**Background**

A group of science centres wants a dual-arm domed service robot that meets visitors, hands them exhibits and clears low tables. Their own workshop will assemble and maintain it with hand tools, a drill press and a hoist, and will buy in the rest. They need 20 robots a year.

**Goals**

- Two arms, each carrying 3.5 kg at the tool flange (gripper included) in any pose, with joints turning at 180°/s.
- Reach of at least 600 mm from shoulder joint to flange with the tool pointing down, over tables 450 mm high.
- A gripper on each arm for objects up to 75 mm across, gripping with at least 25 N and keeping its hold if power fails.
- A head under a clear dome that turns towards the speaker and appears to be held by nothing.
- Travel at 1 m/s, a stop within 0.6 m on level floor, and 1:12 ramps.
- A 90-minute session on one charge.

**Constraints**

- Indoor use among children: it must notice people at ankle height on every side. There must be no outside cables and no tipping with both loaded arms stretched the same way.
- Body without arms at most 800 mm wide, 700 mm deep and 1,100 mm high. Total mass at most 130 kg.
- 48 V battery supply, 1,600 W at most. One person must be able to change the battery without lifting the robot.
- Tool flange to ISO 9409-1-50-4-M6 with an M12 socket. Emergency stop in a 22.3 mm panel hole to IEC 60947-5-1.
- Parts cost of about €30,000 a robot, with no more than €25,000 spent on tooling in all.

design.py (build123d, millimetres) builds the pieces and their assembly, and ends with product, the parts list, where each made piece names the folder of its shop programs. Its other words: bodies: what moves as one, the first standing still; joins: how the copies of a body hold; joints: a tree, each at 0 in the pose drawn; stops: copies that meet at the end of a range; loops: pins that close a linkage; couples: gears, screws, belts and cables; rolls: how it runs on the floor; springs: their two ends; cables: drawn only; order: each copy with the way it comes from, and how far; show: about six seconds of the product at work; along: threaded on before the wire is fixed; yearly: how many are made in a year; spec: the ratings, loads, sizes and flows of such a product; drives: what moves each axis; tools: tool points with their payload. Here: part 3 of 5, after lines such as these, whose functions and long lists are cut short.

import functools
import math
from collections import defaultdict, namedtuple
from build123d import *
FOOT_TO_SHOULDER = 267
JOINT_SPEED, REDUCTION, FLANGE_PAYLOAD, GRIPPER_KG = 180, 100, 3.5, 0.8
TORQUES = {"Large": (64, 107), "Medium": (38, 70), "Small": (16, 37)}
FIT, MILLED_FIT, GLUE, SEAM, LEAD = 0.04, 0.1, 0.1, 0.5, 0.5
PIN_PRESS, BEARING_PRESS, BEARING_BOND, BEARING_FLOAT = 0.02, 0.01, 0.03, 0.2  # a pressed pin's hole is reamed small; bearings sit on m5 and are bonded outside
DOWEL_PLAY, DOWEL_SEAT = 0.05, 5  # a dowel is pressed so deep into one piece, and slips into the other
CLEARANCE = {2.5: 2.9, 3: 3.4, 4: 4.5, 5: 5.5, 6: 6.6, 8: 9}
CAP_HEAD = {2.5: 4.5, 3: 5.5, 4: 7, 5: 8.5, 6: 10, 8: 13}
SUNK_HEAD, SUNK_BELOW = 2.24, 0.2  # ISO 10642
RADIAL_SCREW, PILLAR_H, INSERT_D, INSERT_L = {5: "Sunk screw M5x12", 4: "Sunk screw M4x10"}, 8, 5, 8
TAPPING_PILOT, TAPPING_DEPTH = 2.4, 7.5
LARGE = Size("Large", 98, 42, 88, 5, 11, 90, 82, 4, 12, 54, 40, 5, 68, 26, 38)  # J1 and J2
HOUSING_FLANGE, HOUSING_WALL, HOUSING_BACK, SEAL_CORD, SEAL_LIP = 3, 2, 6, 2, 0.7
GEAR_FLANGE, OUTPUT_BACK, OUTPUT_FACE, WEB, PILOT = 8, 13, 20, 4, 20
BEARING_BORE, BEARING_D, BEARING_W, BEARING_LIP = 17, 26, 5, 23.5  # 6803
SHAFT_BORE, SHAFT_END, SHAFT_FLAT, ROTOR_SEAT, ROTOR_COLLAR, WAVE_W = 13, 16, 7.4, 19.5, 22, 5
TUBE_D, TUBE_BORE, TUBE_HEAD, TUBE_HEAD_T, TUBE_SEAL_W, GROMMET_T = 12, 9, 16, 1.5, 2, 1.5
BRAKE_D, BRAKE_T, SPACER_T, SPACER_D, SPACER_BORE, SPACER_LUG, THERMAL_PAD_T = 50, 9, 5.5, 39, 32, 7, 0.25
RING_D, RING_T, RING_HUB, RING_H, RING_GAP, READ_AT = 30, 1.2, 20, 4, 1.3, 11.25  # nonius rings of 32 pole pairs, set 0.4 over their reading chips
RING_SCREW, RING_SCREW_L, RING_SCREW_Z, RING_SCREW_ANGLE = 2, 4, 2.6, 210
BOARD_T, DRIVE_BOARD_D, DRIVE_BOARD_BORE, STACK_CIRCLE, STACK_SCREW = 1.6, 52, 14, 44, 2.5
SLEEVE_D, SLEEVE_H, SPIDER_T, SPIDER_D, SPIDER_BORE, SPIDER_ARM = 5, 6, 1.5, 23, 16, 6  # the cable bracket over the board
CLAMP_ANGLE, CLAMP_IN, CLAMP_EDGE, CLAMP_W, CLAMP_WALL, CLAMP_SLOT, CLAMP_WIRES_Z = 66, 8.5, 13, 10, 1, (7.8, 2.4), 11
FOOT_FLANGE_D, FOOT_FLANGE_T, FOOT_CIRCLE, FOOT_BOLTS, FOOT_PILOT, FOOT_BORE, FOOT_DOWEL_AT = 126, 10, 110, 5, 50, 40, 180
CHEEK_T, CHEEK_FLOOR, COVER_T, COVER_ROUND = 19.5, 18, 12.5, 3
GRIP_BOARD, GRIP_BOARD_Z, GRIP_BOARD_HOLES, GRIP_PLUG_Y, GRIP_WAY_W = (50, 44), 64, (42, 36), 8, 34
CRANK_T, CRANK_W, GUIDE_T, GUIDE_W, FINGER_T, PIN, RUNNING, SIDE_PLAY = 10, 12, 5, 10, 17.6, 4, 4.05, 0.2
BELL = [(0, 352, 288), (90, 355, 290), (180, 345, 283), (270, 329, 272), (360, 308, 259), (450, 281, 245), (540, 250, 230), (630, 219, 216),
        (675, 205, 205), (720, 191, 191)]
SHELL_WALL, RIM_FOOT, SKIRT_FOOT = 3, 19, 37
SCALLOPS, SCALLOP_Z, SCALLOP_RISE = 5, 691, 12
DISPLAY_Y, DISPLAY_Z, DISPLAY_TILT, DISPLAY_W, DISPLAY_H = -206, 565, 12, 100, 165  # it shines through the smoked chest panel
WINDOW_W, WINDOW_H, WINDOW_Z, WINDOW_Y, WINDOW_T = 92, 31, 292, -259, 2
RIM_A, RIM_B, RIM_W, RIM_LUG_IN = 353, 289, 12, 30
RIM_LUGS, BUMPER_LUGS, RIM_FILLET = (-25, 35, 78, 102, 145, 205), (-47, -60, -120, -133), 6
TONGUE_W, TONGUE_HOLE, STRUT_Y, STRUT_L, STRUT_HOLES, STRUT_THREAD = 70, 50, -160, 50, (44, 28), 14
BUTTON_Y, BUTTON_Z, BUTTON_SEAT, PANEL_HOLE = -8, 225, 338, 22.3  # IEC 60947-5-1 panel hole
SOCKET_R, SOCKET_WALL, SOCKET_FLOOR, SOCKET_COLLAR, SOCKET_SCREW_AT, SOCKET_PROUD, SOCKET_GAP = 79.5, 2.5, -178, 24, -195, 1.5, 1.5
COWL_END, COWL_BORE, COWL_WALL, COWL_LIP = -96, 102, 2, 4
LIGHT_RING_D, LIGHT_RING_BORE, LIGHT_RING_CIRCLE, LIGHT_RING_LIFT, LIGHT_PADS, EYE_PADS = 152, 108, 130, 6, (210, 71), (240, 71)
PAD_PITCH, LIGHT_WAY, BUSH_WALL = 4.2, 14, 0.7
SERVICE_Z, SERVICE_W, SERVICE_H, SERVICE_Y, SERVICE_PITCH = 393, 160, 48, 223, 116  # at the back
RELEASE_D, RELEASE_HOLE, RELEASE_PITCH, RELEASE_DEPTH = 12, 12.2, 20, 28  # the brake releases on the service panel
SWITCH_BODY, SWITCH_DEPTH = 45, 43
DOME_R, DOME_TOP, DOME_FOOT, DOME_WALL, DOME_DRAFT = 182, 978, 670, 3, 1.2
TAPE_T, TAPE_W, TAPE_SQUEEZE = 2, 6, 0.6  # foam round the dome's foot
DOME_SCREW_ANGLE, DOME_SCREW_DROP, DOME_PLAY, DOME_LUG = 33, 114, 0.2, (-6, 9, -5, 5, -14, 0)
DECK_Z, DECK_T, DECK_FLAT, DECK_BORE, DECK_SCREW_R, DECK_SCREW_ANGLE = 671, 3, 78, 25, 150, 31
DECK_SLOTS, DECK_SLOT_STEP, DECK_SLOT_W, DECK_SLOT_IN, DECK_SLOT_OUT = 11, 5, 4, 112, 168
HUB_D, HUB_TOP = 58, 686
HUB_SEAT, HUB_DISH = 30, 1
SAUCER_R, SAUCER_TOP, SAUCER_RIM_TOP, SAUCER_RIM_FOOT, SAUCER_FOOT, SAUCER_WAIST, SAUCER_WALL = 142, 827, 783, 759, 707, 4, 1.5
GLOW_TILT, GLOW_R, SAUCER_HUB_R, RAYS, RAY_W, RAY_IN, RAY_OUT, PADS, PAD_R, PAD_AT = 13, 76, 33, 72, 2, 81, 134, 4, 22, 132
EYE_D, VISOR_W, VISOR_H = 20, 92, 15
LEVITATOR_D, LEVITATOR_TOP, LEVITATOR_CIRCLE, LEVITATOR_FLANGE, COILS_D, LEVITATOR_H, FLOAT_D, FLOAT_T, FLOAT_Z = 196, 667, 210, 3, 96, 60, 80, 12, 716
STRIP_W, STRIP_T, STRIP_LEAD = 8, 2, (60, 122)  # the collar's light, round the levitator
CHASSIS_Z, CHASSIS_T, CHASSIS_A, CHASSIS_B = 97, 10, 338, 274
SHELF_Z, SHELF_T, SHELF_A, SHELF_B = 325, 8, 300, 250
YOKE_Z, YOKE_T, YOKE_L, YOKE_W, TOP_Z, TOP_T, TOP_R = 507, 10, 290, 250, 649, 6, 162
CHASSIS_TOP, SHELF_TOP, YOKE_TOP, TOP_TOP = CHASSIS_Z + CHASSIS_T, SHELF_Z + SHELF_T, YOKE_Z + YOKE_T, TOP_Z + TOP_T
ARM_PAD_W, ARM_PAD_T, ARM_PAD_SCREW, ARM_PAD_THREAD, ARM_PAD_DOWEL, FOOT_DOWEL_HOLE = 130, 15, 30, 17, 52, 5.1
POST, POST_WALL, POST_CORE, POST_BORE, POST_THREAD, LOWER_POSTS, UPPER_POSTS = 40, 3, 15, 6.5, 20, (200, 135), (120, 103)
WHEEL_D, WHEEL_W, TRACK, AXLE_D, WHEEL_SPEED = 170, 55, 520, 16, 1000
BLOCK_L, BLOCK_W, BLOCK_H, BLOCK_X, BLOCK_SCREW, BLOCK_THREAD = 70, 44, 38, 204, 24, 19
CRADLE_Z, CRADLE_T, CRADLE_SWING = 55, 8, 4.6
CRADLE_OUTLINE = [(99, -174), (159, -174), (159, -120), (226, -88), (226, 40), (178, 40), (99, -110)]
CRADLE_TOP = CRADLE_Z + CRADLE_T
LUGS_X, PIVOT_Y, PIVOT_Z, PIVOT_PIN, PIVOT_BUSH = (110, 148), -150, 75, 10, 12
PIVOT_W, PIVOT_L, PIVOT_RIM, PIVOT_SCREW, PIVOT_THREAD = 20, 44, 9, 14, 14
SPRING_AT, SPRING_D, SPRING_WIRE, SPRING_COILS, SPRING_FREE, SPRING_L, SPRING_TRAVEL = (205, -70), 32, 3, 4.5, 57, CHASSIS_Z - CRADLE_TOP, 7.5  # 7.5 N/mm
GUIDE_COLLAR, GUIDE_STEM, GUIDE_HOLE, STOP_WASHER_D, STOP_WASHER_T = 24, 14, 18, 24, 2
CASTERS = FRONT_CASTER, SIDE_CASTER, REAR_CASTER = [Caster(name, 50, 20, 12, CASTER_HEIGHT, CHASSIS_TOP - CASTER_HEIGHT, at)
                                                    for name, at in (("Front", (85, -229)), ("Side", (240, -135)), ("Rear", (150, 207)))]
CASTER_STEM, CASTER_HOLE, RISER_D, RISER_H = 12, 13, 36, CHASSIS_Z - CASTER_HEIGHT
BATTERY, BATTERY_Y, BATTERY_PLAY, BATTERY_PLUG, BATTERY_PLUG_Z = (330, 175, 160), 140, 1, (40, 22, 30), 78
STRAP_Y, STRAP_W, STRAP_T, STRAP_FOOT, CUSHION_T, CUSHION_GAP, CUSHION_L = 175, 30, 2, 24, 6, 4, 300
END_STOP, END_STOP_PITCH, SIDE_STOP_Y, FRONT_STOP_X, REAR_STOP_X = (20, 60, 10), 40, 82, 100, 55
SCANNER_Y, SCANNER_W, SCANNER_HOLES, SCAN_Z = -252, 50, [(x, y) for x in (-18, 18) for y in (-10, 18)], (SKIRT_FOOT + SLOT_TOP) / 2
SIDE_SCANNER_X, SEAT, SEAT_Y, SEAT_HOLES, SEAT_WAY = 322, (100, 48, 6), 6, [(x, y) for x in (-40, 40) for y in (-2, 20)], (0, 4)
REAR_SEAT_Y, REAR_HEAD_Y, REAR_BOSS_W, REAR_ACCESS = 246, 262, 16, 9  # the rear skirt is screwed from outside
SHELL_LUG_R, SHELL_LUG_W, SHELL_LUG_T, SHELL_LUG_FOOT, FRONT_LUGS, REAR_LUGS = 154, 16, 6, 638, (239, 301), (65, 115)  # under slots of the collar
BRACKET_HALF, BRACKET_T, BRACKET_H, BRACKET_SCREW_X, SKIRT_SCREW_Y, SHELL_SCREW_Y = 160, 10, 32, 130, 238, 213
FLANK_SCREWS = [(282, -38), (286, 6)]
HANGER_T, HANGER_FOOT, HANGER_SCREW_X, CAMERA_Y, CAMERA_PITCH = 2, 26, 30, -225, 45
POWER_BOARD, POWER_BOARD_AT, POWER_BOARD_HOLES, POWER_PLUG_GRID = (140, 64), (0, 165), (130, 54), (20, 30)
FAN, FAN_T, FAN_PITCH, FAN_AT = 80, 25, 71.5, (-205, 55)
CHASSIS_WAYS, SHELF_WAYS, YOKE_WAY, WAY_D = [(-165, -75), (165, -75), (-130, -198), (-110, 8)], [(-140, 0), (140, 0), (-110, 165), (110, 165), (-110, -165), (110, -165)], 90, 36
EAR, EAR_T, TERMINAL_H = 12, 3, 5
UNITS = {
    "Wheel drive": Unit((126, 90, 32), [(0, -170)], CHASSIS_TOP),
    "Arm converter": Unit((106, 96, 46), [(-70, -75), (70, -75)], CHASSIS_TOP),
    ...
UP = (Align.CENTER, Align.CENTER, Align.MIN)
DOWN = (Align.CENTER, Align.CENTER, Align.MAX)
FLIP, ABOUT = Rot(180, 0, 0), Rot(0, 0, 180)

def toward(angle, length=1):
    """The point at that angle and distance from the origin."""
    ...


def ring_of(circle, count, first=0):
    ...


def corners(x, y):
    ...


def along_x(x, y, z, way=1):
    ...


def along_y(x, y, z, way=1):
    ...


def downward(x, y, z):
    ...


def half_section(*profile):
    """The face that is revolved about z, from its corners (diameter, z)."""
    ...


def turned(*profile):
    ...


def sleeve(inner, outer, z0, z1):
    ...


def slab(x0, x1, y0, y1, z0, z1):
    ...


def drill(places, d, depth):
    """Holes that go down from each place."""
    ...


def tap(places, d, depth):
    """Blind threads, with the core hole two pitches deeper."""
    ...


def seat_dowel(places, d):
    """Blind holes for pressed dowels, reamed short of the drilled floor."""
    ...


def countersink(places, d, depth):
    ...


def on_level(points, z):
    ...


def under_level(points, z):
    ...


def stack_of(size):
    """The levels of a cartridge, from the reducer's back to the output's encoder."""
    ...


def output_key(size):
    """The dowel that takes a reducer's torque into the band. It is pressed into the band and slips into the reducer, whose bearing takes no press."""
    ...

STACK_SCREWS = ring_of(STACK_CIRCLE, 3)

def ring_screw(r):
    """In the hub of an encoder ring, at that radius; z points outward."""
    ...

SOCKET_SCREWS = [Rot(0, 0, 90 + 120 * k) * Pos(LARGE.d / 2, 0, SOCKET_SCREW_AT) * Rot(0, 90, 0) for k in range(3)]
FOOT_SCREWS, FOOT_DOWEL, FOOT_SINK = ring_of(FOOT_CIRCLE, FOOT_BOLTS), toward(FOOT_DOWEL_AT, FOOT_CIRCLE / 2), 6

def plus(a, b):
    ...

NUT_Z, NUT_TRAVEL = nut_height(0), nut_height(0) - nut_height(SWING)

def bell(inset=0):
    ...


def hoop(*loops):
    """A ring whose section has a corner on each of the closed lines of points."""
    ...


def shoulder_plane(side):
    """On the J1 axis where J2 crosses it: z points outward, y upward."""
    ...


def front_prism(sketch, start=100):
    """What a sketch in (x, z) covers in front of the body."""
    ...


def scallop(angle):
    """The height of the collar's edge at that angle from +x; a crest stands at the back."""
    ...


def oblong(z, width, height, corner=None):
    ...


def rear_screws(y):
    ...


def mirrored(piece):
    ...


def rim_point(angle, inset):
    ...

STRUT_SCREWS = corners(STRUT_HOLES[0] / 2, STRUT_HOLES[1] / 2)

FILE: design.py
# ================================================================ shoulder sockets and cowls, drawn round the left J1 axis
@functools.cache
def socket_edge():
    """For each angle round the axis, how far along it the socket's edge stands out of the bell."""
    plane, outside, edge = shoulder_plane(1), bell(-SOCKET_PROUD), []
    for angle in range(0, 360, 15):
        hits = outside.faces().sort_by(SortBy.AREA)[-1].find_intersection_points(Axis(plane.from_local_coords(toward(angle, SOCKET_R)), plane.z_dir))
        edge.append((angle, max(plane.to_local_coords(point).Z for point, _ in hits)))
    return edge


def on_edge(r, rise=0):
    return [(*toward(angle, r), z + rise) for angle, z in socket_edge()]


def on_plane(r, z):
    return [(*toward(angle, r), z) for angle, _ in socket_edge()]


LIGHT_SCREWS = ring_of(LIGHT_RING_CIRCLE, 3, 30)
SOCKET_BACK, SOCKET_SEAT = SOCKET_FLOOR - SOCKET_WALL, 3.5


@functools.cache
def make_left_socket():
    inner, bore, end = SOCKET_R - SOCKET_WALL, LARGE.d / 2 + 0.2, SOCKET_FLOOR - SOCKET_COLLAR
    cup = hoop(on_edge(SOCKET_R), on_edge(inner), on_plane(inner, SOCKET_FLOOR), on_plane(bore, SOCKET_FLOOR), on_plane(bore, end),
               on_plane(bore + 4, end), on_plane(bore + 4, SOCKET_BACK), on_plane(SOCKET_R, SOCKET_BACK))
    with BuildPart() as part:
        add(cup)
        with Locations(*on_level(LIGHT_SCREWS, SOCKET_BACK + 1)):
            Cylinder(3.5, LIGHT_RING_LIFT + 1, align=DOWN)
        drill(under_level(LIGHT_SCREWS, SOCKET_BACK - LIGHT_RING_LIFT), TAPPING_PILOT, TAPPING_DEPTH)
        drill([place * Pos(0, 0, 6) for place in SOCKET_SCREWS], CLEARANCE[4], 7)
        drill([place * Pos(0, 0, 6) for place in SOCKET_SCREWS], 8, 6 - SOCKET_SEAT)
    return part.part


@functools.cache
def make_left_cowl():
    lip, bore = SOCKET_R - SOCKET_WALL - GLUE, COWL_BORE / 2
    cone = hoop(on_edge(lip, -COWL_LIP), on_edge(lip, GLUE), on_edge(SOCKET_R, GLUE), on_edge(SOCKET_R, COWL_WALL), on_plane(bore + 3, COWL_END + COWL_WALL),
                on_plane(bore, COWL_END + COWL_WALL), on_plane(bore, COWL_END), on_edge(lip - COWL_WALL, -0.5), on_edge(lip - COWL_WALL, -COWL_LIP))
    with BuildPart() as part:
        add(cone)
    return part.part


def make_right_socket():
    return mirrored(make_left_socket())


def make_right_cowl():
    return mirrored(make_left_cowl())


def make_light_ring():
    with BuildPart() as part:
        with BuildSketch():
            Circle(LIGHT_RING_D / 2)
            Circle(LIGHT_RING_BORE / 2, mode=Mode.SUBTRACT)
            with Locations(*LIGHT_SCREWS):
                Circle(3.2 / 2, mode=Mode.SUBTRACT)
        extrude(amount=BOARD_T)
    return part.part


# ================================================================ collar, dome and head
DOME_CENTRE = DOME_TOP - DOME_R
DOME_FLARE = (DOME_CENTRE - DOME_FOOT) * math.tan(math.radians(DOME_DRAFT))
DECK_SCREWS = [toward(90 + side * DECK_SCREW_ANGLE, DECK_SCREW_R) for side in (1, -1)]
DECK_SEAT = TOP_TOP + 6
# The dome's screw in the petal at the back: its z stands square on the dome's wall, and points outward
DOME_SCREW = Pos(0, 0, DOME_CENTRE) * Rot(0, 0, 90 + DOME_SCREW_ANGLE) * Rot(0, 90 - DOME_DRAFT, 0) * Pos(DOME_SCREW_DROP, 0, DOME_R)
DOME_SCREWS = [Rot(0, 0, 360 * k / SCALLOPS) * DOME_SCREW for k in range(SCALLOPS)]
DOME_INSERT = DOME_SCREW * Pos(0, 0, -DOME_WALL - DOME_PLAY)


def petal_section(angle):
    """Dish, groove for the dome, and the ledge that meets the shell's edge."""
    (z0, r0, _), (z1, r1, _) = BELL[-2:]
    top, inner, outer, floor = scallop(angle), DOME_R - DOME_WALL + 1, DOME_R + DOME_FLARE + TAPE_T - TAPE_SQUEEZE, DOME_FOOT - DECK_T
    ledge = r0 + (r1 - r0) * (top - z0) / (z1 - z0) - SHELL_WALL - 0.9
    bed = DOME_FOOT - 0.1
    points = [(DECK_BORE, DECK_Z), (DECK_FLAT, DECK_Z), (inner - 8, top - 1), (inner, top), (inner, bed), (outer, bed), (outer, top - 1), (outer + 1, top), (ledge, top),
              (ledge, floor), (inner - DECK_T, floor), (inner - DECK_T, top - DECK_T - 0.5), (inner - 8, top - DECK_T - 1), (DECK_FLAT, DECK_Z - DECK_T), (DECK_BORE, DECK_Z - DECK_T)]
    return Face(Wire.make_polygon([(*toward(angle, r), z) for r, z in points]))


def make_collar_petal():
    half, lug = 180 / SCALLOPS - 0.05, dome_body(DOME_WALL + DOME_PLAY) & DOME_SCREW * slab(*DOME_LUG)
    with BuildPart() as part:
        loft([petal_section(90 + half * k / 6) for k in range(-6, 7)])
        with BuildSketch(Plane.XY.offset(DOME_FOOT - 10)):
            with PolarLocations((DECK_SLOT_IN + DECK_SLOT_OUT) / 2, DECK_SLOTS, 90 - DECK_SLOT_STEP * (DECK_SLOTS - 1) / 2, DECK_SLOT_STEP * DECK_SLOTS):
                SlotOverall(DECK_SLOT_OUT - DECK_SLOT_IN, DECK_SLOT_W)
        extrude(amount=60, mode=Mode.SUBTRACT)
        with Locations(*on_level(DECK_SCREWS, TOP_TOP)):
            Cylinder(6.5, SCALLOP_Z - SCALLOP_RISE - 3.5 - TOP_TOP, align=UP)
        drill(on_level(DECK_SCREWS, SCALLOP_Z), CLEARANCE[4], SCALLOP_Z - TOP_TOP)
        drill(on_level(DECK_SCREWS, SCALLOP_Z), CAP_HEAD[4] + 1, SCALLOP_Z - DECK_SEAT)
        add(lug)
        drill([DOME_SCREW], INSERT_D, DOME_WALL + DOME_PLAY + INSERT_L)
    return part.part


def make_collar_hub():
    """It covers the levitator's sensors."""
    r, h, lip, seat = HUB_D / 2, HUB_TOP - DECK_Z, DECK_BORE - 0.2, HUB_SEAT / 2
    with BuildPart() as part:
        with BuildSketch(Plane.XZ):
            with BuildLine():
                TangentArc((0, h - HUB_DISH), (seat, h), tangent=(1, 0))
                RadiusArc((seat, h), (r, 0.8), seat + 3)
                Polyline((r, 0.8), (r, 0), (lip, 0), (lip, -DECK_T), (lip - 2, -DECK_T), (lip - 2, 4), (seat, h - 3.5), (0, h - 3.5), (0, h - HUB_DISH))
            make_face()
        revolve()
    return part.part


def dome_body(inset=0, foot=DOME_FOOT):
    r = DOME_R - inset
    x, rise = toward(DOME_DRAFT, r)
    with BuildPart() as part:
        with BuildSketch(Plane.XZ):
            with BuildLine():
                Polyline((x, DOME_CENTRE + rise), (x + (DOME_CENTRE + rise - foot) * math.tan(math.radians(DOME_DRAFT)), foot), (0, foot), (0, DOME_CENTRE + r))
                RadiusArc((0, DOME_CENTRE + r), (x, DOME_CENTRE + rise), r)
            make_face()
        revolve()
    return part.part


def make_dome():
    outside, inside = dome_body(), dome_body(DOME_WALL)
    with BuildPart() as part:
        add(outside)
        add(inside, mode=Mode.SUBTRACT)
        drill([place * Pos(0, 0, 1) for place in DOME_SCREWS], CLEARANCE[4], DOME_WALL + 2)
    return part.part


def make_dome_tape():
    foot, top = DOME_FOOT + 1, DOME_FOOT + 1 + TAPE_W
    low, high = (2 * (DOME_R / toward(DOME_DRAFT)[0] + (DOME_CENTRE - z) * math.tan(math.radians(DOME_DRAFT))) for z in (foot, top))
    with BuildPart() as part:
        revolve(half_section((low, foot), (low + 2 * TAPE_T, foot), (high + 2 * TAPE_T, top), (high, top)))
    return part.part


def sphere_through(rise):
    return (SAUCER_R ** 2 + rise ** 2) / (2 * rise)


BOWL_R, CAP_R = sphere_through(SAUCER_RIM_FOOT - SAUCER_FOOT), sphere_through(SAUCER_TOP - SAUCER_RIM_TOP)
BOWL_CENTRE = SAUCER_FOOT + BOWL_R
GLOW = Pos(0, 0, BOWL_CENTRE) * Rot(-GLOW_TILT, 0, 0)
HEAD_LIGHT_Z = SAUCER_FOOT + 26
EYE = along_y(0, SAUCER_WAIST - SAUCER_R, (SAUCER_RIM_TOP + SAUCER_RIM_FOOT) / 2, -1)


def dished(centre, outer, inner, level):
    """The part of a hollow ball, about a centre on the z axis, that lies beyond a level."""
    way = math.copysign(1, level - centre)
    rims = [(math.sqrt(r * r - (level - centre) ** 2), level) for r in (outer, inner)]
    with BuildPart() as part:
        with BuildSketch(Plane.XZ):
            with BuildLine():
                for r, rim in zip((outer, inner), rims):
                    TangentArc((0, centre + way * r), rim, tangent=(1, 0))
                Line(*rims)
                Line((0, centre + way * outer), (0, centre + way * inner))
            make_face()
        revolve()
    return part.part


def underside(proud=0):
    return dished(BOWL_CENTRE, BOWL_R + proud, BOWL_R - SAUCER_WALL, SAUCER_RIM_FOOT)


def ray_end(angle, pad_middles):
    """How far a ray runs out from the glow disc's axis, until it nears the rim or a pad."""
    for r in range(RAY_IN, int(BOWL_R)):
        spot = (GLOW * Pos(*toward(angle, r), -math.sqrt(BOWL_R ** 2 - r ** 2))).position
        if math.hypot(spot.X, spot.Y) > RAY_OUT or any((spot - middle).length < PAD_R + 4 for middle in pad_middles):
            return r


def make_saucer_bowl():
    wall, raised = underside(), dished(BOWL_CENTRE, BOWL_R + 0.8, BOWL_R - 0.5, SAUCER_RIM_FOOT - 2)
    pad_places = [Pos(0, 0, BOWL_CENTRE) * Rot(0, 0, 45 + 360 * k / PADS) * Rot(0, -math.degrees(math.asin(PAD_AT / BOWL_R)), 0) for k in range(PADS)]
    pad_middles = [(place * Pos(0, 0, -BOWL_R)).position for place in pad_places]
    rays = [(angle, ray_end(angle, pad_middles)) for angle in range(0, 360, 360 // RAYS)]
    with BuildPart() as part:
        add(wall)
        drill([GLOW], 2 * GLOW_R, 2 * BOWL_R)
        add([GLOW * Rot(0, 0, angle) * slab(RAY_IN, end, -RAY_W / 2, RAY_W / 2, -2 * BOWL_R, 0) for angle, end in rays if end > RAY_IN + 3], mode=Mode.SUBTRACT)
        add([raised & place * sleeve(0, 2 * PAD_R, -2 * BOWL_R, 0) for place in pad_places])
    return part.part


def saucer_disc(inner, outer):
    wall = underside()
    with BuildPart() as part:
        add(wall)
        add(GLOW * sleeve(2 * inner, 2 * outer - 0.4, -2 * BOWL_R, 0), mode=Mode.INTERSECT)
    return part.part


def make_glow_disc():
    return saucer_disc(SAUCER_HUB_R, GLOW_R)


def make_saucer_hub():
    return saucer_disc(0, SAUCER_HUB_R)


def make_saucer_liner():
    """The white diffuser behind the rays; it carries the magnet and the light ring."""
    outer = BOWL_R - SAUCER_WALL - GLUE
    wall = dished(BOWL_CENTRE, outer, outer - SAUCER_WALL, SAUCER_RIM_FOOT)
    height_at = lambda r: BOWL_CENTRE - math.sqrt((outer - 0.7) ** 2 - r * r)
    seat = FLOAT_D + 2 * GLUE
    with BuildPart() as part:
        add(wall)
        revolve(half_section((seat - 6, height_at(seat / 2 - 3)), (seat + 4, height_at(seat / 2 + 2)), (seat + 4, FLOAT_Z + 7), (seat, FLOAT_Z + 7), (seat, FLOAT_Z), (seat - 6, FLOAT_Z)))
        with Locations(*on_level(LIGHT_SCREWS, SAUCER_FOOT)):
            Cylinder(3.5, HEAD_LIGHT_Z - SAUCER_FOOT, align=UP)
        add(dished(BOWL_CENTRE, BOWL_R + 20, outer, SAUCER_RIM_FOOT), mode=Mode.SUBTRACT)
        drill(on_level(LIGHT_SCREWS, HEAD_LIGHT_Z), TAPPING_PILOT, TAPPING_DEPTH)
    return part.part


def make_saucer_rim():
    middle, inner = (SAUCER_RIM_TOP + SAUCER_RIM_FOOT) / 2, SAUCER_R - SAUCER_WAIST - 2.5
    with BuildPart() as part:
        with BuildSketch(Plane.XZ):
            with BuildLine():
                ThreePointArc((SAUCER_R, SAUCER_RIM_FOOT + 0.8), (SAUCER_R - SAUCER_WAIST, middle), (SAUCER_R, SAUCER_RIM_TOP - 0.8))
                Polyline((SAUCER_R, SAUCER_RIM_TOP - 0.8), (SAUCER_R, SAUCER_RIM_TOP), (inner, SAUCER_RIM_TOP), (inner, SAUCER_RIM_FOOT), (SAUCER_R, SAUCER_RIM_FOOT), (SAUCER_R, SAUCER_RIM_FOOT + 0.8))
            make_face()
        revolve()
        add(front_prism(oblong(middle, VISOR_W, VISOR_H)) - sleeve(0, 2 * (SAUCER_R - SAUCER_WAIST - 0.6), SAUCER_FOOT, SAUCER_TOP), mode=Mode.SUBTRACT)
        drill([EYE * Pos(0, 0, 10)], EYE_D, 20)
    return part.part


def make_saucer_cap():
    return dished(SAUCER_TOP - CAP_R, CAP_R, CAP_R - SAUCER_WALL, SAUCER_RIM_TOP)


EYE_R, EYE_TOP, EYE_EDGE, EYE_BACK, EYE_BORE = EYE_D / 2 - GLUE, 4, 1, -8, 5.2


def make_eye():
    with BuildPart() as part:
        with BuildSketch(Plane.XZ):
            with BuildLine():
                TangentArc((0, EYE_TOP), (EYE_R, EYE_EDGE), tangent=(1, 0))
                Polyline((EYE_R, EYE_EDGE), (EYE_R, EYE_BACK), (EYE_BORE / 2, EYE_BACK), (EYE_BORE / 2, 0), (0, 0.3 * EYE_BORE), (0, EYE_TOP))
            make_face()
        revolve()
    return part.part


def make_eye_lamp():
    with BuildPart() as part:
        revolve(half_section((0, 0), (5.8, 0), (5.8, 1), (5, 1), (5, 6.1), (3.5, 7.9), (0, 8.6)))
        Box(3, 0.5, 4, align=DOWN)
    return part.part


LEVITATOR_SCREWS, STRIP_Z = ring_of(LEVITATOR_CIRCLE, 3, 30), (TOP_TOP + LEVITATOR_FLANGE + LEVITATOR_TOP) / 2


def make_levitator_base():
    foot, flange, seat = LEVITATOR_TOP - LEVITATOR_H, LEVITATOR_CIRCLE + 12, TOP_TOP + LEVITATOR_FLANGE
    with BuildPart() as part:
        revolve(half_section((0, foot), (COILS_D, foot), (COILS_D, TOP_TOP), (flange, TOP_TOP), (flange, seat), (LEVITATOR_D, seat), (LEVITATOR_D, LEVITATOR_TOP), (0, LEVITATOR_TOP)))
        drill(on_level(LEVITATOR_SCREWS, seat), CLEARANCE[4], LEVITATOR_FLANGE)
    return part.part


def make_collar_light():
    bore, low, high = LEVITATOR_D + GLUE, STRIP_Z - STRIP_W / 2, STRIP_Z + STRIP_W / 2
    with BuildPart() as part:
        revolve(half_section((bore, low), (bore + 2 * STRIP_T, low), (bore + 2 * STRIP_T, high), (bore, high)))
    return part.part


def make_levitator_float():
    with BuildPart() as part:
        Cylinder(FLOAT_D / 2, FLOAT_T, align=UP)
        chamfer(part.edges().filter_by(GeomType.CIRCLE), 1)
    return part.part


# ================================================================ frame and running gear
def ear_holes(size):
    x, y = size[0] / 2 + EAR / 2, size[1] / 2 - 8
    return corners(x, y) if size[1] > 60 else [(-x, 0), (x, 0)]


def unit_screws(level):
    return [plus(place, hole) for unit in UNITS.values() if unit.level == level for place in unit.places for hole in ear_holes(unit.size)]


def both_sides(points):
    return [(side * x, y) for side in (1, -1) for x, y in points]


def under_pads(apart):
    places = [shoulder_plane(side).from_local_coords((x, 0, -FOOT_TO_SHOULDER - ARM_PAD_T / 2)) for side in (1, -1) for x in (apart, -apart)]
    return [(p.X, p.Y) for p in places]


def pad_screws():
    return under_pads(ARM_PAD_SCREW)


def spots_of(places, points):
    """Where points that are given in each of the places lie in the plan."""
    return [tuple(round(value, 4) for value in (place * Pos(x, y)).position)[:2] for place in places for x, y in points]


ACROSS = Rot(0, 0, 90)
STRAP_HOLE = BATTERY[0] / 2 + BATTERY_PLAY + STRAP_T + STRAP_FOOT - 9
STRAP_SCREWS = both_sides([(STRAP_HOLE, STRAP_Y)])
STOP_X, STOP_Y = ((size + END_STOP[0]) / 2 + BATTERY_PLAY for size in BATTERY[:2])
END_STOP_HOLES = [(0, -END_STOP_PITCH / 2), (0, END_STOP_PITCH / 2)]
FIXED_STOPS = on_level(both_sides([(STOP_X, SIDE_STOP_Y)]), CHASSIS_TOP) + [place * ACROSS for place in on_level(both_sides([(FRONT_STOP_X, BATTERY_Y - STOP_Y)]), CHASSIS_TOP)]
REAR_STOPS = [place * ACROSS for place in on_level(both_sides([(REAR_STOP_X, BATTERY_Y + STOP_Y)]), CHASSIS_TOP)]
BLOCK_SCREWS = corners(BLOCK_W / 4, BLOCK_SCREW)
HANGERS_X, PIVOT_HOLES = (LUGS_X[0] - PIVOT_W - SIDE_PLAY, LUGS_X[1] + PIVOT_W + SIDE_PLAY), [(0, -PIVOT_SCREW), (0, PIVOT_SCREW)]
LUG_SCREWS, PIVOT_SCREWS = ([(x, PIVOT_Y + y) for x in xs for _, y in PIVOT_HOLES] for xs in (LUGS_X, HANGERS_X))
END_SCANNERS = [turn * Pos(0, SCANNER_Y, CHASSIS_Z) for turn in (Location(), ABOUT)]
SIDE_SCANNERS = [turn * ACROSS * Pos(0, -SIDE_SCANNER_X, CHASSIS_TOP) for turn in (Location(), ABOUT)]
STRUTS = [Pos(0, way * STRUT_Y, SKIRT_FOOT) for way in (1, -1)]
FRONT_SKIRT_SCREWS = both_sides([(BRACKET_SCREW_X, -SKIRT_SCREW_Y)])
SHELL_LUG_SCREWS = [toward(angle, SHELL_LUG_R) for angle in FRONT_LUGS + REAR_LUGS]
PILLARS = [rim_point(angle, RIM_LUG_IN) for angle in RIM_LUGS + BUMPER_LUGS]
CAMERA_HANGER_SCREWS = both_sides([(HANGER_SCREW_X, CAMERA_Y + HANGER_FOOT - 8)])
SERVICE_HANGER_SCREWS = both_sides([(HANGER_SCREW_X, SERVICE_Y - HANGER_FOOT + 8)])
POWER_BOARD_SCREWS = corners(POWER_BOARD_HOLES[0] / 2, POWER_BOARD_HOLES[1] / 2)
FAN_SCREWS = corners(FAN_PITCH / 2, FAN_PITCH / 2)
PETAL_SCREWS = [toward(90 + 360 * k / SCALLOPS + side * DECK_SCREW_ANGLE, DECK_SCREW_R) for k in range(SCALLOPS) for side in (1, -1)]
# A plate's holes: those that are cut, by diameter; those that are tapped or countersunk, by thread; those that are reamed
Holes = namedtuple("Holes", "cut tapped sunk reamed", defaults=({}, {}, {}))
CHASSIS_HOLES = Holes(
    {CLEARANCE[8]: corners(*LOWER_POSTS), CLEARANCE[6]: both_sides(PIVOT_SCREWS), WAY_D: CHASSIS_WAYS, CLEARANCE[4]: FRONT_SKIRT_SCREWS},
    {4: unit_screws(CHASSIS_TOP) + spots_of(SIDE_SCANNERS, SEAT_HOLES), 5: PILLARS, 6: STRAP_SCREWS + spots_of(FIXED_STOPS + REAR_STOPS, END_STOP_HOLES), 8: both_sides([SPRING_AT]),
     CASTER_STEM: both_sides([caster.at for caster in CASTERS])},
    {3: spots_of(END_SCANNERS, SCANNER_HOLES), 8: spots_of(STRUTS, STRUT_SCREWS)})
CRADLE_HOLES = Holes({CLEARANCE[8]: [(BLOCK_X + x, y) for x, y in BLOCK_SCREWS], CLEARANCE[6]: LUG_SCREWS, GUIDE_HOLE: [SPRING_AT]})
SCANNER_SEAT_HOLES = Holes({CLEARANCE[4]: SEAT_HOLES, LIGHT_WAY: [SEAT_WAY]}, sunk={3: SCANNER_HOLES})
BATTERY_STOP_HOLES = Holes({CLEARANCE[6]: END_STOP_HOLES})
SHELF_HOLES = Holes(
    {CLEARANCE[8]: corners(*LOWER_POSTS) + corners(*UPPER_POSTS), WAY_D: SHELF_WAYS, FAN - 6: [FAN_AT], CLEARANCE[4]: corners(BRACKET_SCREW_X, SHELL_SCREW_Y) + both_sides(FLANK_SCREWS)},
    {3: [plus(POWER_BOARD_AT, p) for p in POWER_BOARD_SCREWS], 4: unit_screws(SHELF_TOP) + CAMERA_HANGER_SCREWS + SERVICE_HANGER_SCREWS + [plus(FAN_AT, p) for p in FAN_SCREWS]})
YOKE_HOLES = Holes({CLEARANCE[8]: corners(*UPPER_POSTS) + pad_screws(), YOKE_WAY: [(0, 0)]}, {4: unit_screws(YOKE_TOP)}, reamed={6 + DOWEL_PLAY: under_pads(ARM_PAD_DOWEL)})
TOP_HOLES = Holes({COILS_D + 0.5: [(0, 0)], LIGHT_WAY: [toward(*STRIP_LEAD)]}, {4: LEVITATOR_SCREWS + PETAL_SCREWS + SHELL_LUG_SCREWS}, {6: pad_screws()})


def plate(outline, thickness, holes):
    with BuildPart() as part:
        extrude(outline, thickness)
        for d, points in (*holes.cut.items(), *holes.tapped.items(), *holes.reamed.items()):
            drill(on_level(points, thickness), d, thickness)
        for d, points in holes.sunk.items():
            countersink(on_level(points, thickness), d, thickness)
    return part.part


CHASSIS_EDGE_TAPS, CHASSIS_EDGE_THREAD = [Pos(0, 0, -CHASSIS_Z) * place for place in rear_screws(REAR_SEAT_Y)], 12


def make_chassis():
    """Of steel: it keeps the robot upright when both loaded arms reach forward."""
    with BuildSketch() as outline:
        Ellipse(CHASSIS_A, CHASSIS_B)
        with Locations((TRACK / 2, 0), (-TRACK / 2, 0)):
            RectangleRounded(WHEEL_W + 8, WHEEL_D + 12, 8, mode=Mode.SUBTRACT)
        with Locations(*both_sides([(BLOCK_X, 0)])):
            RectangleRounded(BLOCK_W + 60, BLOCK_L + 10, 3, mode=Mode.SUBTRACT)
        with Locations(*both_sides([(SIDE_SCANNER_X, 0)])):
            Rectangle(2 * SCANNER_W, SCANNER_W + 2, mode=Mode.SUBTRACT)
        with Locations(*both_sides([(BRACKET_SCREW_X + 20, REAR_SEAT_Y + 20)])):
            RectangleRounded(REAR_BOSS_W + 48, 40, 3, mode=Mode.SUBTRACT)
    blank = plate(outline.sketch, CHASSIS_T, CHASSIS_HOLES)
    with BuildPart() as part:
        add(blank)
        tap(CHASSIS_EDGE_TAPS, 4, CHASSIS_EDGE_THREAD)
    return part.part


def make_cradle():
    """It swings about the two pivots at its front; turned over, it serves the right wheel."""
    with BuildSketch() as outline:
        Polygon(*CRADLE_OUTLINE, align=None)
        fillet(outline.vertices(), 4)
    return plate(outline.sketch, CRADLE_T, CRADLE_HOLES)


def make_scanner_seat():
    """It bridges a notch of the chassis, so that the side scanner's head hangs clear above the rim."""
    with BuildSketch() as outline:
        with Locations((0, SEAT_Y)):
            RectangleRounded(*SEAT[:2], 3)
    return plate(outline.sketch, SEAT[2], SCANNER_SEAT_HOLES)


def make_battery_stop():
    with BuildSketch() as outline:
        RectangleRounded(*END_STOP[:2], 3)
    return plate(outline.sketch, END_STOP[2], BATTERY_STOP_HOLES)


def make_shelf():
    with BuildSketch() as outline:
        Ellipse(SHELF_A, SHELF_B)
    return plate(outline.sketch, SHELF_T, SHELF_HOLES)


def make_yoke_plate():
    with BuildSketch() as outline:
        RectangleRounded(YOKE_L, YOKE_W, 10)
    return plate(outline.sketch, YOKE_T, YOKE_HOLES)


def make_top_plate():
    with BuildSketch() as outline:
        Circle(TOP_R)
    return plate(outline.sketch, TOP_T, TOP_HOLES)


ARM_PAD_H = TOP_Z - YOKE_TOP

ARM_PAD_TAPS = {d: [along_y(x, way * ARM_PAD_H / 2, -ARM_PAD_T / 2, way) for x in (ARM_PAD_SCREW, -ARM_PAD_SCREW)] for d, way in ((6, 1), (8, -1))}
ARM_PAD_DOWELS = [along_y(x, -ARM_PAD_H / 2, -ARM_PAD_T / 2, -1) for x in (ARM_PAD_DOWEL, -ARM_PAD_DOWEL)]


def make_arm_pad():
    with BuildPart() as part:
        Box(ARM_PAD_W, ARM_PAD_H, ARM_PAD_T, align=DOWN)
        add(turned((0, 1), (FOOT_PILOT + 2 * LEAD + 2, 1), (FOOT_PILOT, -LEAD), (FOOT_PILOT, -ARM_PAD_T), (0, -ARM_PAD_T)), mode=Mode.SUBTRACT)
        drill(on_level(FOOT_SCREWS, 0), CLEARANCE[5], ARM_PAD_T)
        drill(on_level([FOOT_DOWEL], 0), FOOT_DOWEL_HOLE, ARM_PAD_T)
        for d, places in ARM_PAD_TAPS.items():
            tap(places, d, ARM_PAD_THREAD)
        seat_dowel(ARM_PAD_DOWELS, 6)
    return part.part


def post_section():
    """A square extrusion with a bored core on diagonal webs: its outline and its voids."""
    half, inner, core, web = POST / 2, POST / 2 - POST_WALL, POST_CORE / 2, 2
    quarter_turns = lambda points: [[(x * c - y * s, x * s + y * c) for x, y in points] for c, s in ((1, 0), (0, 1), (-1, 0), (0, -1))]
    outline = sum(quarter_turns([(half, 2 - half), (half, half - 2)]), [])
    return outline, quarter_turns([(core, web - core), (inner, web - inner), (inner, inner - web), (core, core - web)]) + [ring_of(POST_BORE, 12)]


def post(length):
    outline, voids = post_section()
    with BuildPart() as part:
        with BuildSketch():
            Polygon(*outline, align=None)
            for void in voids:
                Polygon(*void, align=None, mode=Mode.SUBTRACT)
        extrude(amount=length)
        tap([Pos(0, 0, length), downward(0, 0, 0)], 8, POST_THREAD)
    return part.part


def make_lower_post():
    return post(SHELF_Z - CHASSIS_TOP)


def make_upper_post():
    return post(YOKE_Z - SHELF_TOP)


AXLE_DROP, AXLE_FLAT = WHEEL_D / 2 - CRADLE_TOP, AXLE_D / 2 - 1
AXLE_SCREWS = [(-BLOCK_W / 4, 0), (BLOCK_W / 4, 0)]


def make_axle_block():
    with BuildPart() as part:
        Box(BLOCK_W, BLOCK_L, BLOCK_H, align=DOWN)
        drill([along_x(BLOCK_W / 2, 0, -AXLE_DROP)], AXLE_D, BLOCK_W)
        tap(on_level(BLOCK_SCREWS, 0), 8, BLOCK_THREAD)
        drill(under_level(AXLE_SCREWS, -BLOCK_H), 8, BLOCK_H - AXLE_DROP)
    return part.part


LUG_DROP, HANGER_DROP = PIVOT_Z - CRADLE_TOP, CHASSIS_Z - PIVOT_Z


def pivot_block(bore, drop):
    """Its foot lies on z = 0."""
    with BuildPart() as part:
        Box(PIVOT_W, PIVOT_L, drop + PIVOT_RIM, align=DOWN)
        drill([along_x(PIVOT_W / 2, 0, -drop)], bore, PIVOT_W)
        tap(on_level(PIVOT_HOLES, 0), 6, PIVOT_THREAD)
    return part.part


def make_cradle_lug():
    return pivot_block(PIVOT_PIN - PIN_PRESS, LUG_DROP)


def make_pivot_block():
    return pivot_block(PIVOT_BUSH, HANGER_DROP)


def make_pivot_bush():
    with BuildPart() as part:
        revolve(half_section((PIVOT_PIN + FIT, 0), (PIVOT_BUSH + PIN_PRESS, 0), (PIVOT_BUSH + PIN_PRESS, PIVOT_W), (PIVOT_PIN + FIT, PIVOT_W)))
    return part.part


GUIDE_L = SPRING_L + CRADLE_T + SPRING_TRAVEL


def guide_profile():
    """From the end that carries the washer, which stops the cradle's fall, to the collar, which stops its rise."""
    collar = SPRING_TRAVEL - SPRING_L
    return [(GUIDE_STEM - 2 * LEAD, -GUIDE_L), (GUIDE_STEM, LEAD - GUIDE_L), (GUIDE_STEM, collar), (GUIDE_COLLAR, collar), (GUIDE_COLLAR, 0)]


def make_spring_guide():
    with BuildPart() as part:
        revolve(half_section((CLEARANCE[8], -GUIDE_L), *guide_profile(), (CLEARANCE[8], 0)))
    return part.part


def make_stop_washer():
    """ISO 7093 M8"""
    with BuildPart() as part:
        revolve(half_section((8.4, 0), (STOP_WASHER_D, 0), (STOP_WASHER_D, STOP_WASHER_T), (8.4, STOP_WASHER_T)))
    return part.part


def make_wheel_spring():
    bore = SPRING_D - 2 * SPRING_WIRE
    with BuildPart() as part:
        revolve(half_section((bore, 0), (SPRING_D, 0), (SPRING_D, SPRING_L), (bore, SPRING_L)))
    return part.part


def make_wheel_stator():
    """The hub motor's axle and stator; z points outward from the middle of the wheel."""
    end, half, d = BLOCK_X - BLOCK_W / 2 - TRACK / 2, WHEEL_W / 2, AXLE_D - FIT
    with BuildPart() as part:
        revolve(half_section((8, end), (d, end), (d, end + BLOCK_W), (22, end + BLOCK_W), (22, 8 - half), (118, 8 - half), (118, half - 8), (0, half - 8), (0, 0), (8, 0)))
        add(slab(-AXLE_D, AXLE_D, AXLE_FLAT, AXLE_D, end, end + BLOCK_W), mode=Mode.SUBTRACT)
    return part.part


def make_drive_wheel():
    half = WHEEL_W / 2
    with BuildPart() as part:
        revolve(half_section((22.1, -half), (WHEEL_D, -half), (WHEEL_D, half), (0, half), (0, half - 7.8), (120, half - 7.8), (120, 7.8 - half), (22.1, 7.8 - half)))
        fillet(part.edges().filter_by(GeomType.CIRCLE).group_by(SortBy.RADIUS)[-1], 10)
    return part.part


def make_caster_riser():
    with BuildPart() as part:
        revolve(half_section((CASTER_HOLE, 0), (RISER_D, 0), (RISER_D, -RISER_H), (CASTER_HOLE, -RISER_H)))
    return part.part


def caster_stem(caster):
    with BuildPart() as part:
        revolve(half_section((0, caster.stem), (CASTER_STEM, caster.stem), (CASTER_STEM, 0), (40, 0), (40, -5), (16, -5), (16, -17.2), (26, -17.2), (26, -20), (0, -20)))
    return part.part


def caster_fork(caster):
    axle, gap, trail = caster.d / 2 - caster.height, caster.width / 2 + 0.3, caster.trail
    with BuildPart() as part:
        revolve(half_section((16.1, -5.1), (50, -5.1), (50, -17.1), (16.1, -17.1)))
        for x in (gap + 3, -gap - 3 - 2.5):
            with BuildSketch(Plane.YZ.offset(x)):
                Polygon((-17, -16), (trail - 9, axle - 7), (trail + 9, axle - 7), (trail + 9, axle + 10), (17, -16), align=None)
            extrude(amount=2.5)
        add(along_x(0, trail, axle) * turned((0, -gap - 4), (12, -gap - 4), (12, -gap), (8, -gap), (8, gap), (12, gap), (12, gap + 4), (0, gap + 4)))
    return part.part


def caster_wheel(caster):
    half = caster.width / 2
    with BuildPart() as part:
        revolve(half_section((8.1, -half), (caster.d, -half), (caster.d, half), (8.1, half)))
        fillet(part.edges().filter_by(GeomType.CIRCLE).group_by(SortBy.RADIUS)[-1], 6)
    return part.part


def bent_strip(points, width):
    """A strip along x, bent along its middle line in (y, z) with an inner radius of one thickness."""
    with BuildSketch(Plane.YZ) as section:
        with BuildLine():
            FilletPolyline(*points, radius=1.5 * STRAP_T)
        trace(line_width=STRAP_T)
    extrude(section.sketch, width / 2, both=True)


def strap_line():
    side, top, half = BATTERY[0] / 2 + BATTERY_PLAY + STRAP_T / 2, BATTERY[2] + CUSHION_GAP + STRAP_T / 2, STRAP_T / 2
    foot = side + half + STRAP_FOOT
    return [(-foot, half), (-side, half), (-side, top), (side, top), (side, half), (foot, half)]


def make_battery_strap():
    with BuildPart() as part:
        bent_strip(strap_line(), STRAP_W)
        drill(on_level([(0, -STRAP_HOLE), (0, STRAP_HOLE)], STRAP_T), CLEARANCE[6], STRAP_T)
    return part.part


def make_battery_cushion():
    """The strap squeezes it by a third, and so clamps the battery."""
    with BuildPart() as part:
        Box(STRAP_W, CUSHION_L, CUSHION_T, align=DOWN)
    return part.part


def hanger(width, height, level, holes):
    """An angle on the shelf, drawn hanging: its face lies on y = 0 and looks to -y. Its holes stand in a row, by diameter."""
    with BuildPart() as part:
        bent_strip([(HANGER_T / 2, -height), (HANGER_T / 2, -HANGER_T / 2), (HANGER_FOOT, -HANGER_T / 2)], width)
        drill(on_level(both_sides([(HANGER_SCREW_X, HANGER_FOOT - 8)]), 0), CLEARANCE[4], HANGER_T)
        for d, row in holes.items():
            drill([along_y(x, 0, level, -1) for x in row], d, HANGER_T)
    return part.part


RELEASES = (("Release button", -RELEASE_PITCH), ("Release key", 0), ("Release button", RELEASE_PITCH))  # right arm, wheels, left arm
CAMERA_HANGER = (90, SHELF_Z - WINDOW_Z + 10, WINDOW_Z - SHELF_Z, {CLEARANCE[3]: (-CAMERA_PITCH / 2, CAMERA_PITCH / 2)})
SERVICE_HANGER = (SERVICE_W + 10, SERVICE_Z - SHELF_TOP + SERVICE_H / 2 + 6, SHELF_TOP - SERVICE_Z,
                  {PANEL_HOLE: (-SERVICE_PITCH / 2, SERVICE_PITCH / 2), RELEASE_HOLE: [x for _, x in RELEASES]})


def make_camera_hanger():
    return hanger(*CAMERA_HANGER)


def make_service_panel():
    return hanger(*SERVICE_HANGER)


def make_power_board():
    with BuildPart() as part:
        with BuildSketch():
            RectangleRounded(*POWER_BOARD, 3)
            with Locations(*POWER_BOARD_SCREWS):
                Circle(3.2 / 2, mode=Mode.SUBTRACT)
        extrude(amount=BOARD_T)
    return part.part


# ================================================================ bought equipment
def unit_on_ears(name, fins=0):
    length, width, height = size = UNITS[name].size
    with BuildPart() as part:
        Box(length, width, height, align=UP)
        fillet(part.edges().filter_by(Axis.Z), 3)
        Box(length + 2 * EAR, width - 6, EAR_T, align=UP)
        drill(on_level(ear_holes(size), EAR_T), CLEARANCE[4], EAR_T)
        if fins:
            with Locations((0, 0, height)), GridLocations((length - 40) / fins, 0, fins, 1):
                Box(4, width, 6, align=DOWN, mode=Mode.SUBTRACT)
        with Locations((0, 0, height + TERMINAL_H)):
            Box(length - 8, 14, TERMINAL_H + 7, align=DOWN)
    return part.part


def make_battery():
    """With its mated plug and a grip at the back."""
    back = BATTERY[1] / 2
    with BuildPart() as part:
        Box(*BATTERY, align=UP)
        fillet(part.edges().filter_by(Axis.X), 4)
        with Locations((0, back, BATTERY_PLUG_Z)):
            Box(*BATTERY_PLUG, align=(Align.CENTER, Align.MIN, Align.MIN))
        with Locations((0, back, BATTERY_PLUG_Z / 2)):
            Box(110, 40, 28, mode=Mode.SUBTRACT)
    return part.part


def make_scanner():
    """It hangs from z = 0; the beam leaves by the waist of its head, through the middle of the slot in the skirt."""
    beam = SCAN_Z - CHASSIS_Z
    with BuildPart() as part:
        Box(SCANNER_W, SCANNER_W, 35, align=DOWN)
        fillet(part.edges().filter_by(Axis.Z), 4)
        revolve(half_section((0, -35), (46, -35), (44, beam + 3), (41, beam + 3), (41, beam - 3), (42, beam - 3), (42, beam - 8), (0, beam - 8)))
        drill(on_level(SCANNER_HOLES, 0), 3, 8)
    return part.part


def make_depth_camera():
    with BuildPart() as part:
        with BuildSketch():
            SlotOverall(90, 25)
        extrude(amount=25)
        drill(on_level([(-32, 0), (-12, 0), (15, 0), (32, 0)], 25), 9, 1)
        drill(under_level(both_sides([(CAMERA_PITCH / 2, 0)]), 0), 3, 5)
    return part.part


def make_display():
    with BuildPart() as part:
        Box(DISPLAY_W, DISPLAY_H, 4, align=UP)
        Box(60, 70, 10, align=UP)
    return part.part


def make_fan():
    with BuildPart() as part:
        with BuildSketch():
            RectangleRounded(FAN, FAN, 4)
            Circle(FAN / 2 - 3, mode=Mode.SUBTRACT)
            Circle(16)
            with PolarLocations(26, 7):
                Rectangle(26, 6, rotation=20)
        extrude(amount=FAN_T)
        drill(on_level(FAN_SCREWS, FAN_T), CLEARANCE[4], FAN_T)
    return part.part


BUTTON_TRAVEL = 4


def make_stop_button_body():
    with BuildPart() as part:
        revolve(half_section((0, -45), (20, -45), (20, -18), (22, -18), (22, 0), (27, 0), (27, 7), (12.1, 7), (12.1, -6), (18, -6), (18, -9 - BUTTON_TRAVEL), (0, -9 - BUTTON_TRAVEL)))
    return part.part


def make_stop_button_head():
    with BuildPart() as part:
        revolve(half_section((0, -9), (17.8, -9), (17.8, -6), (12, -6), (12, 7 + BUTTON_TRAVEL), (27.2, 7 + BUTTON_TRAVEL), (27.2, 5), (29, 5), (29, 7), (33, 12),
                             (33, 18), (30, 20), (0, 20)))
    return part.part


def make_main_switch():
    """Its body lies behind the panel, below z = 0; the nut goes on over the knob."""
    with BuildPart() as part:
        Box(SWITCH_BODY, SWITCH_BODY, SWITCH_DEPTH, align=DOWN)
        fillet(part.edges().filter_by(Axis.Z), 4)
        Cylinder(11, 9, align=UP)
        Box(6, 20, 22, align=UP)
    return part.part


def make_charging_socket():
    with BuildPart() as part:
        revolve(half_section((0, -28), (20, -28), (20, -14), (22, -14), (22, 0), (30, 0), (30, 4), (18, 4), (18, -10), (0, -10)))
    return part.part


def release_body():
    """It lies behind the panel, below z = 0; a collar guards what is pressed or turned."""
    return half_section((0, -RELEASE_DEPTH), (RELEASE_D - 2, -RELEASE_DEPTH), (RELEASE_D - 2, -10), (RELEASE_D, -10), (RELEASE_D, 0), (17, 0), (17, 5), (13, 5), (13, 3), (0, 3))


def make_release_button():
    with BuildPart() as part:
        revolve(release_body())
    return part.part


def make_release_key():
    with BuildPart() as part:
        revolve(release_body())
        with Locations((0, 0, 3)):
            Box(1.5, 6, 10, align=DOWN, mode=Mode.SUBTRACT)
    return part.part


def panel_nut(d, across_flats, height):
    with BuildPart() as part:
        with BuildSketch():
            RegularPolygon(across_flats / 2, 6, major_radius=False)
            Circle(d / 2, mode=Mode.SUBTRACT)
        extrude(amount=height)
    return part.part


# ================================================================ how the pieces go together
PLACES, BODIES = defaultdict(list), defaultdict(list)
JOINS, JOINTS, STOPS, SPRINGS, WHEELS, COUPLES, LOOPS, DRIVES, TOOLS, CABLES = ([] for _ in range(10))
HERE = Location()
OUT, BACK, FRONT, REAR = (0, 0, 1), (0, 0, -1), (0, -1, 0), (0, 1, 0)


def point(place, at=(0, 0, 0)):
    return [round(value, 4) for value in (place * Pos(*at)).position]


def heading(place, way=OUT):
    return [round(value, 6) for value in (place * Pos(*way)).position - place.position]


def put(piece, body, place):
    """Places one more copy of a piece on a body, and gives its name."""
    PLACES[piece].append(place)
    BODIES[body].append(f"{piece}-{len(PLACES[piece])}")
    return BODIES[body][-1]


def copies(shape, piece):
    return [place * shape for place in PLACES[piece]]


def joint(name, kind, on, moves, place, **more):
    JOINTS.append({"name": name, "type": kind, "on": on, "moves": moves, "at": point(place), "axis": heading(place), **more})


class Bench:
    """A group that is put together step by step; places and ways are given in its own frame."""

    def __init__(self, name, body, frame=HERE, travel=120):
        self.name, self.body, self.frame, self.travel, self.steps, self.groups = name, body, frame, travel, [], []

    def bring(self, names, way, travel=None, path=None):
        self.steps.append({"put": names, "path": path} if path else {"put": names, "from": heading(self.frame, way), "travel": travel or self.travel})

    def fit(self, piece, place=HERE, way=OUT, body=None, travel=None, **joins):
        name = put(piece, body or self.body, self.frame * place)
        JOINS.extend([name, other, kind] for kind, others in joins.items() for other in ([others] if isinstance(others, str) else others))
        self.bring([name], way, travel)
        return name

    def fit_unit(self, parts, way=OUT, travel=None):
        """The parts of a bought unit, each as piece, body and place."""
        names = [put(piece, body, self.frame * place) for piece, body, place in parts]
        self.bring(names, way, travel)
        return names

    def fasten(self, piece, places, body=None, travel=45, aside=None):
        """Screws or pillars; those that point the same way go in at one step, and may come to their axis from aside."""
        by_way = defaultdict(list)
        for place in places:
            by_way[tuple(heading(place))].append(put(piece, body or self.body, self.frame * place))
        for way, names in by_way.items():
            self.bring(names, way, travel, aside and [[travel * value for value in way], aside])

    def take(self, group, way=OUT, travel=None, path=None):
        self.groups += [*group.groups, {"group": group.name, "steps": group.steps}]
        self.bring(["@" + group.name], way, travel, path)


def sunk(places):
    return [place * Pos(0, 0, -SUNK_BELOW) for place in places]


# ---------------------------------------------------------------- one joint of an arm
def brake_pieces(size):
    return ("Brake body", "Brake disc") if size is LARGE else (f"{size.name} brake body", f"{size.name} brake disc")


def press_dowel(bench, host, d, length, place):
    """Into a seat that goes down from the place."""
    bench.fit(f"Pin {d}x{length}", place * Pos(0, 0, -DOWEL_SEAT), heading(place), travel=20, press=host)


def band_group(name, size, body, frame):
    """The band's web lies on an anvil while its dowel is pressed in."""
    bench = Bench(f"{name} band", body, frame)
    press_dowel(bench, bench.fit(f"{size.name} band"), size.out_bolt, 10, downward(*output_key(size), OUTPUT_FACE))
    return bench


def cartridge(name, size, frame, near, far):
    """Motor, brake, encoders, drive and reducer, as they go into a link's mouth; and its wire tube."""
    at, rotor_body, kind = stack_of(size), f"{name} rotor", size.name
    spindle = Bench(f"{name} spindle", rotor_body, frame)
    shaft = spindle.fit(f"{kind} rotor shaft")
    magnets = spindle.fit(f"{kind} rotor", glue=shaft)
    races = []
    for z, way in ((at.front_bearing, OUT), (at.wall - BEARING_W, BACK)):
        inner, outer = spindle.fit_unit([("Bearing inner ring", rotor_body, Pos(0, 0, z)), ("Bearing outer ring", near, Pos(0, 0, z))], way)
        JOINS.append([inner, shaft, "press"])
        races.append(outer)
    bench = Bench(f"{name} cartridge", near, frame)
    housing = bench.fit(f"{kind} motor housing")
    windings = bench.fit(f"{kind} stator", glue=housing)
    bench.take(spindle)
    brake, disc = brake_pieces(size)  # the disc floats on the shaft's flat
    bench.fit_unit([(brake, near, Pos(0, 0, at.brake_back)), (disc, rotor_body, Pos(0, 0, at.brake_back))], BACK)
    motor_ring, output_ring = Pos(0, 0, at.board + RING_GAP), downward(0, 0, at.output_ring) * Rot(0, 0, RING_SCREW_ANGLE)
    bench.fit("Motor encoder ring", motor_ring, BACK, rotor_body)
    bench.fasten("Set screw M2x4", [motor_ring * ring_screw(SHAFT_FLAT + RING_SCREW_L)], rotor_body)
    bench.fit(f"{kind} joint seal", Pos(0, 0, (HOUSING_FLANGE + SEAL_LIP) / 2))
    ring, output, wave = bench.fit_unit([(f"{kind} reducer ring", near, HERE), (f"{kind} reducer output", far.name, far.turn), (f"{kind} wave generator", rotor_body, HERE)])
    tube = bench.fit(f"{kind} wire tube", body=far.name, glue=output)
    bench.fit("Board spacer", Pos(0, 0, at.board + THERMAL_PAD_T), BACK)
    bench.fit("Thermal pad", Pos(0, 0, at.board), BACK)
    bench.fit("Drive board", downward(0, 0, at.board), BACK)
    bench.fit("Output encoder ring", output_ring, BACK, far.name)
    bench.fit("Tube grommet", downward(0, 0, at.output_ring - RING_H), BACK, far.name, glue=tube)
    bench.fasten("Stack sleeve", under_level(STACK_SCREWS, at.board - BOARD_T))
    spider = Bench(f"{name} bracket", near, frame * downward(0, 0, at.board - BOARD_T - SLEEVE_H))
    spider.fit("Cable clamp", Rot(0, 0, CLAMP_ANGLE), (*toward(CLAMP_ANGLE), 0), travel=20, clamp=spider.fit("Cable bracket"))
    bench.take(spider, BACK)
    bench.fasten("Cap screw M2.5x30", under_level(STACK_SCREWS, at.board - BOARD_T - SLEEVE_H - SPIDER_T))
    bench.fasten("Set screw M2x4", [output_ring * ring_screw((TUBE_D - FIT) / 2 + RING_SCREW_L)], far.name)
    JOINS.extend([[races[0], ring, "glue"], [races[1], housing, "glue"], [wave, shaft, "glue"]])
    joint(f"{name} rotor", "hinge", near, rotor_body, frame)
    COUPLES.append({"follows": f"{name} rotor", "drive": name, "ratio": -REDUCTION, "between": [wave, output], "unit": True})
    DRIVES.append({"joint": name, "by": [windings, magnets], "rated": TORQUES[kind][0], "peak": TORQUES[kind][1], "speed": JOINT_SPEED, "brake": True})
    return bench, tube


# ---------------------------------------------------------------- the gripper
GRIP_STROKE = math.floor(20 * NUT_TRAVEL) / 20
GRIP_BOARD_AT = along_x(-CHEEK_T, 0, GRIP_BOARD_Z, -1)
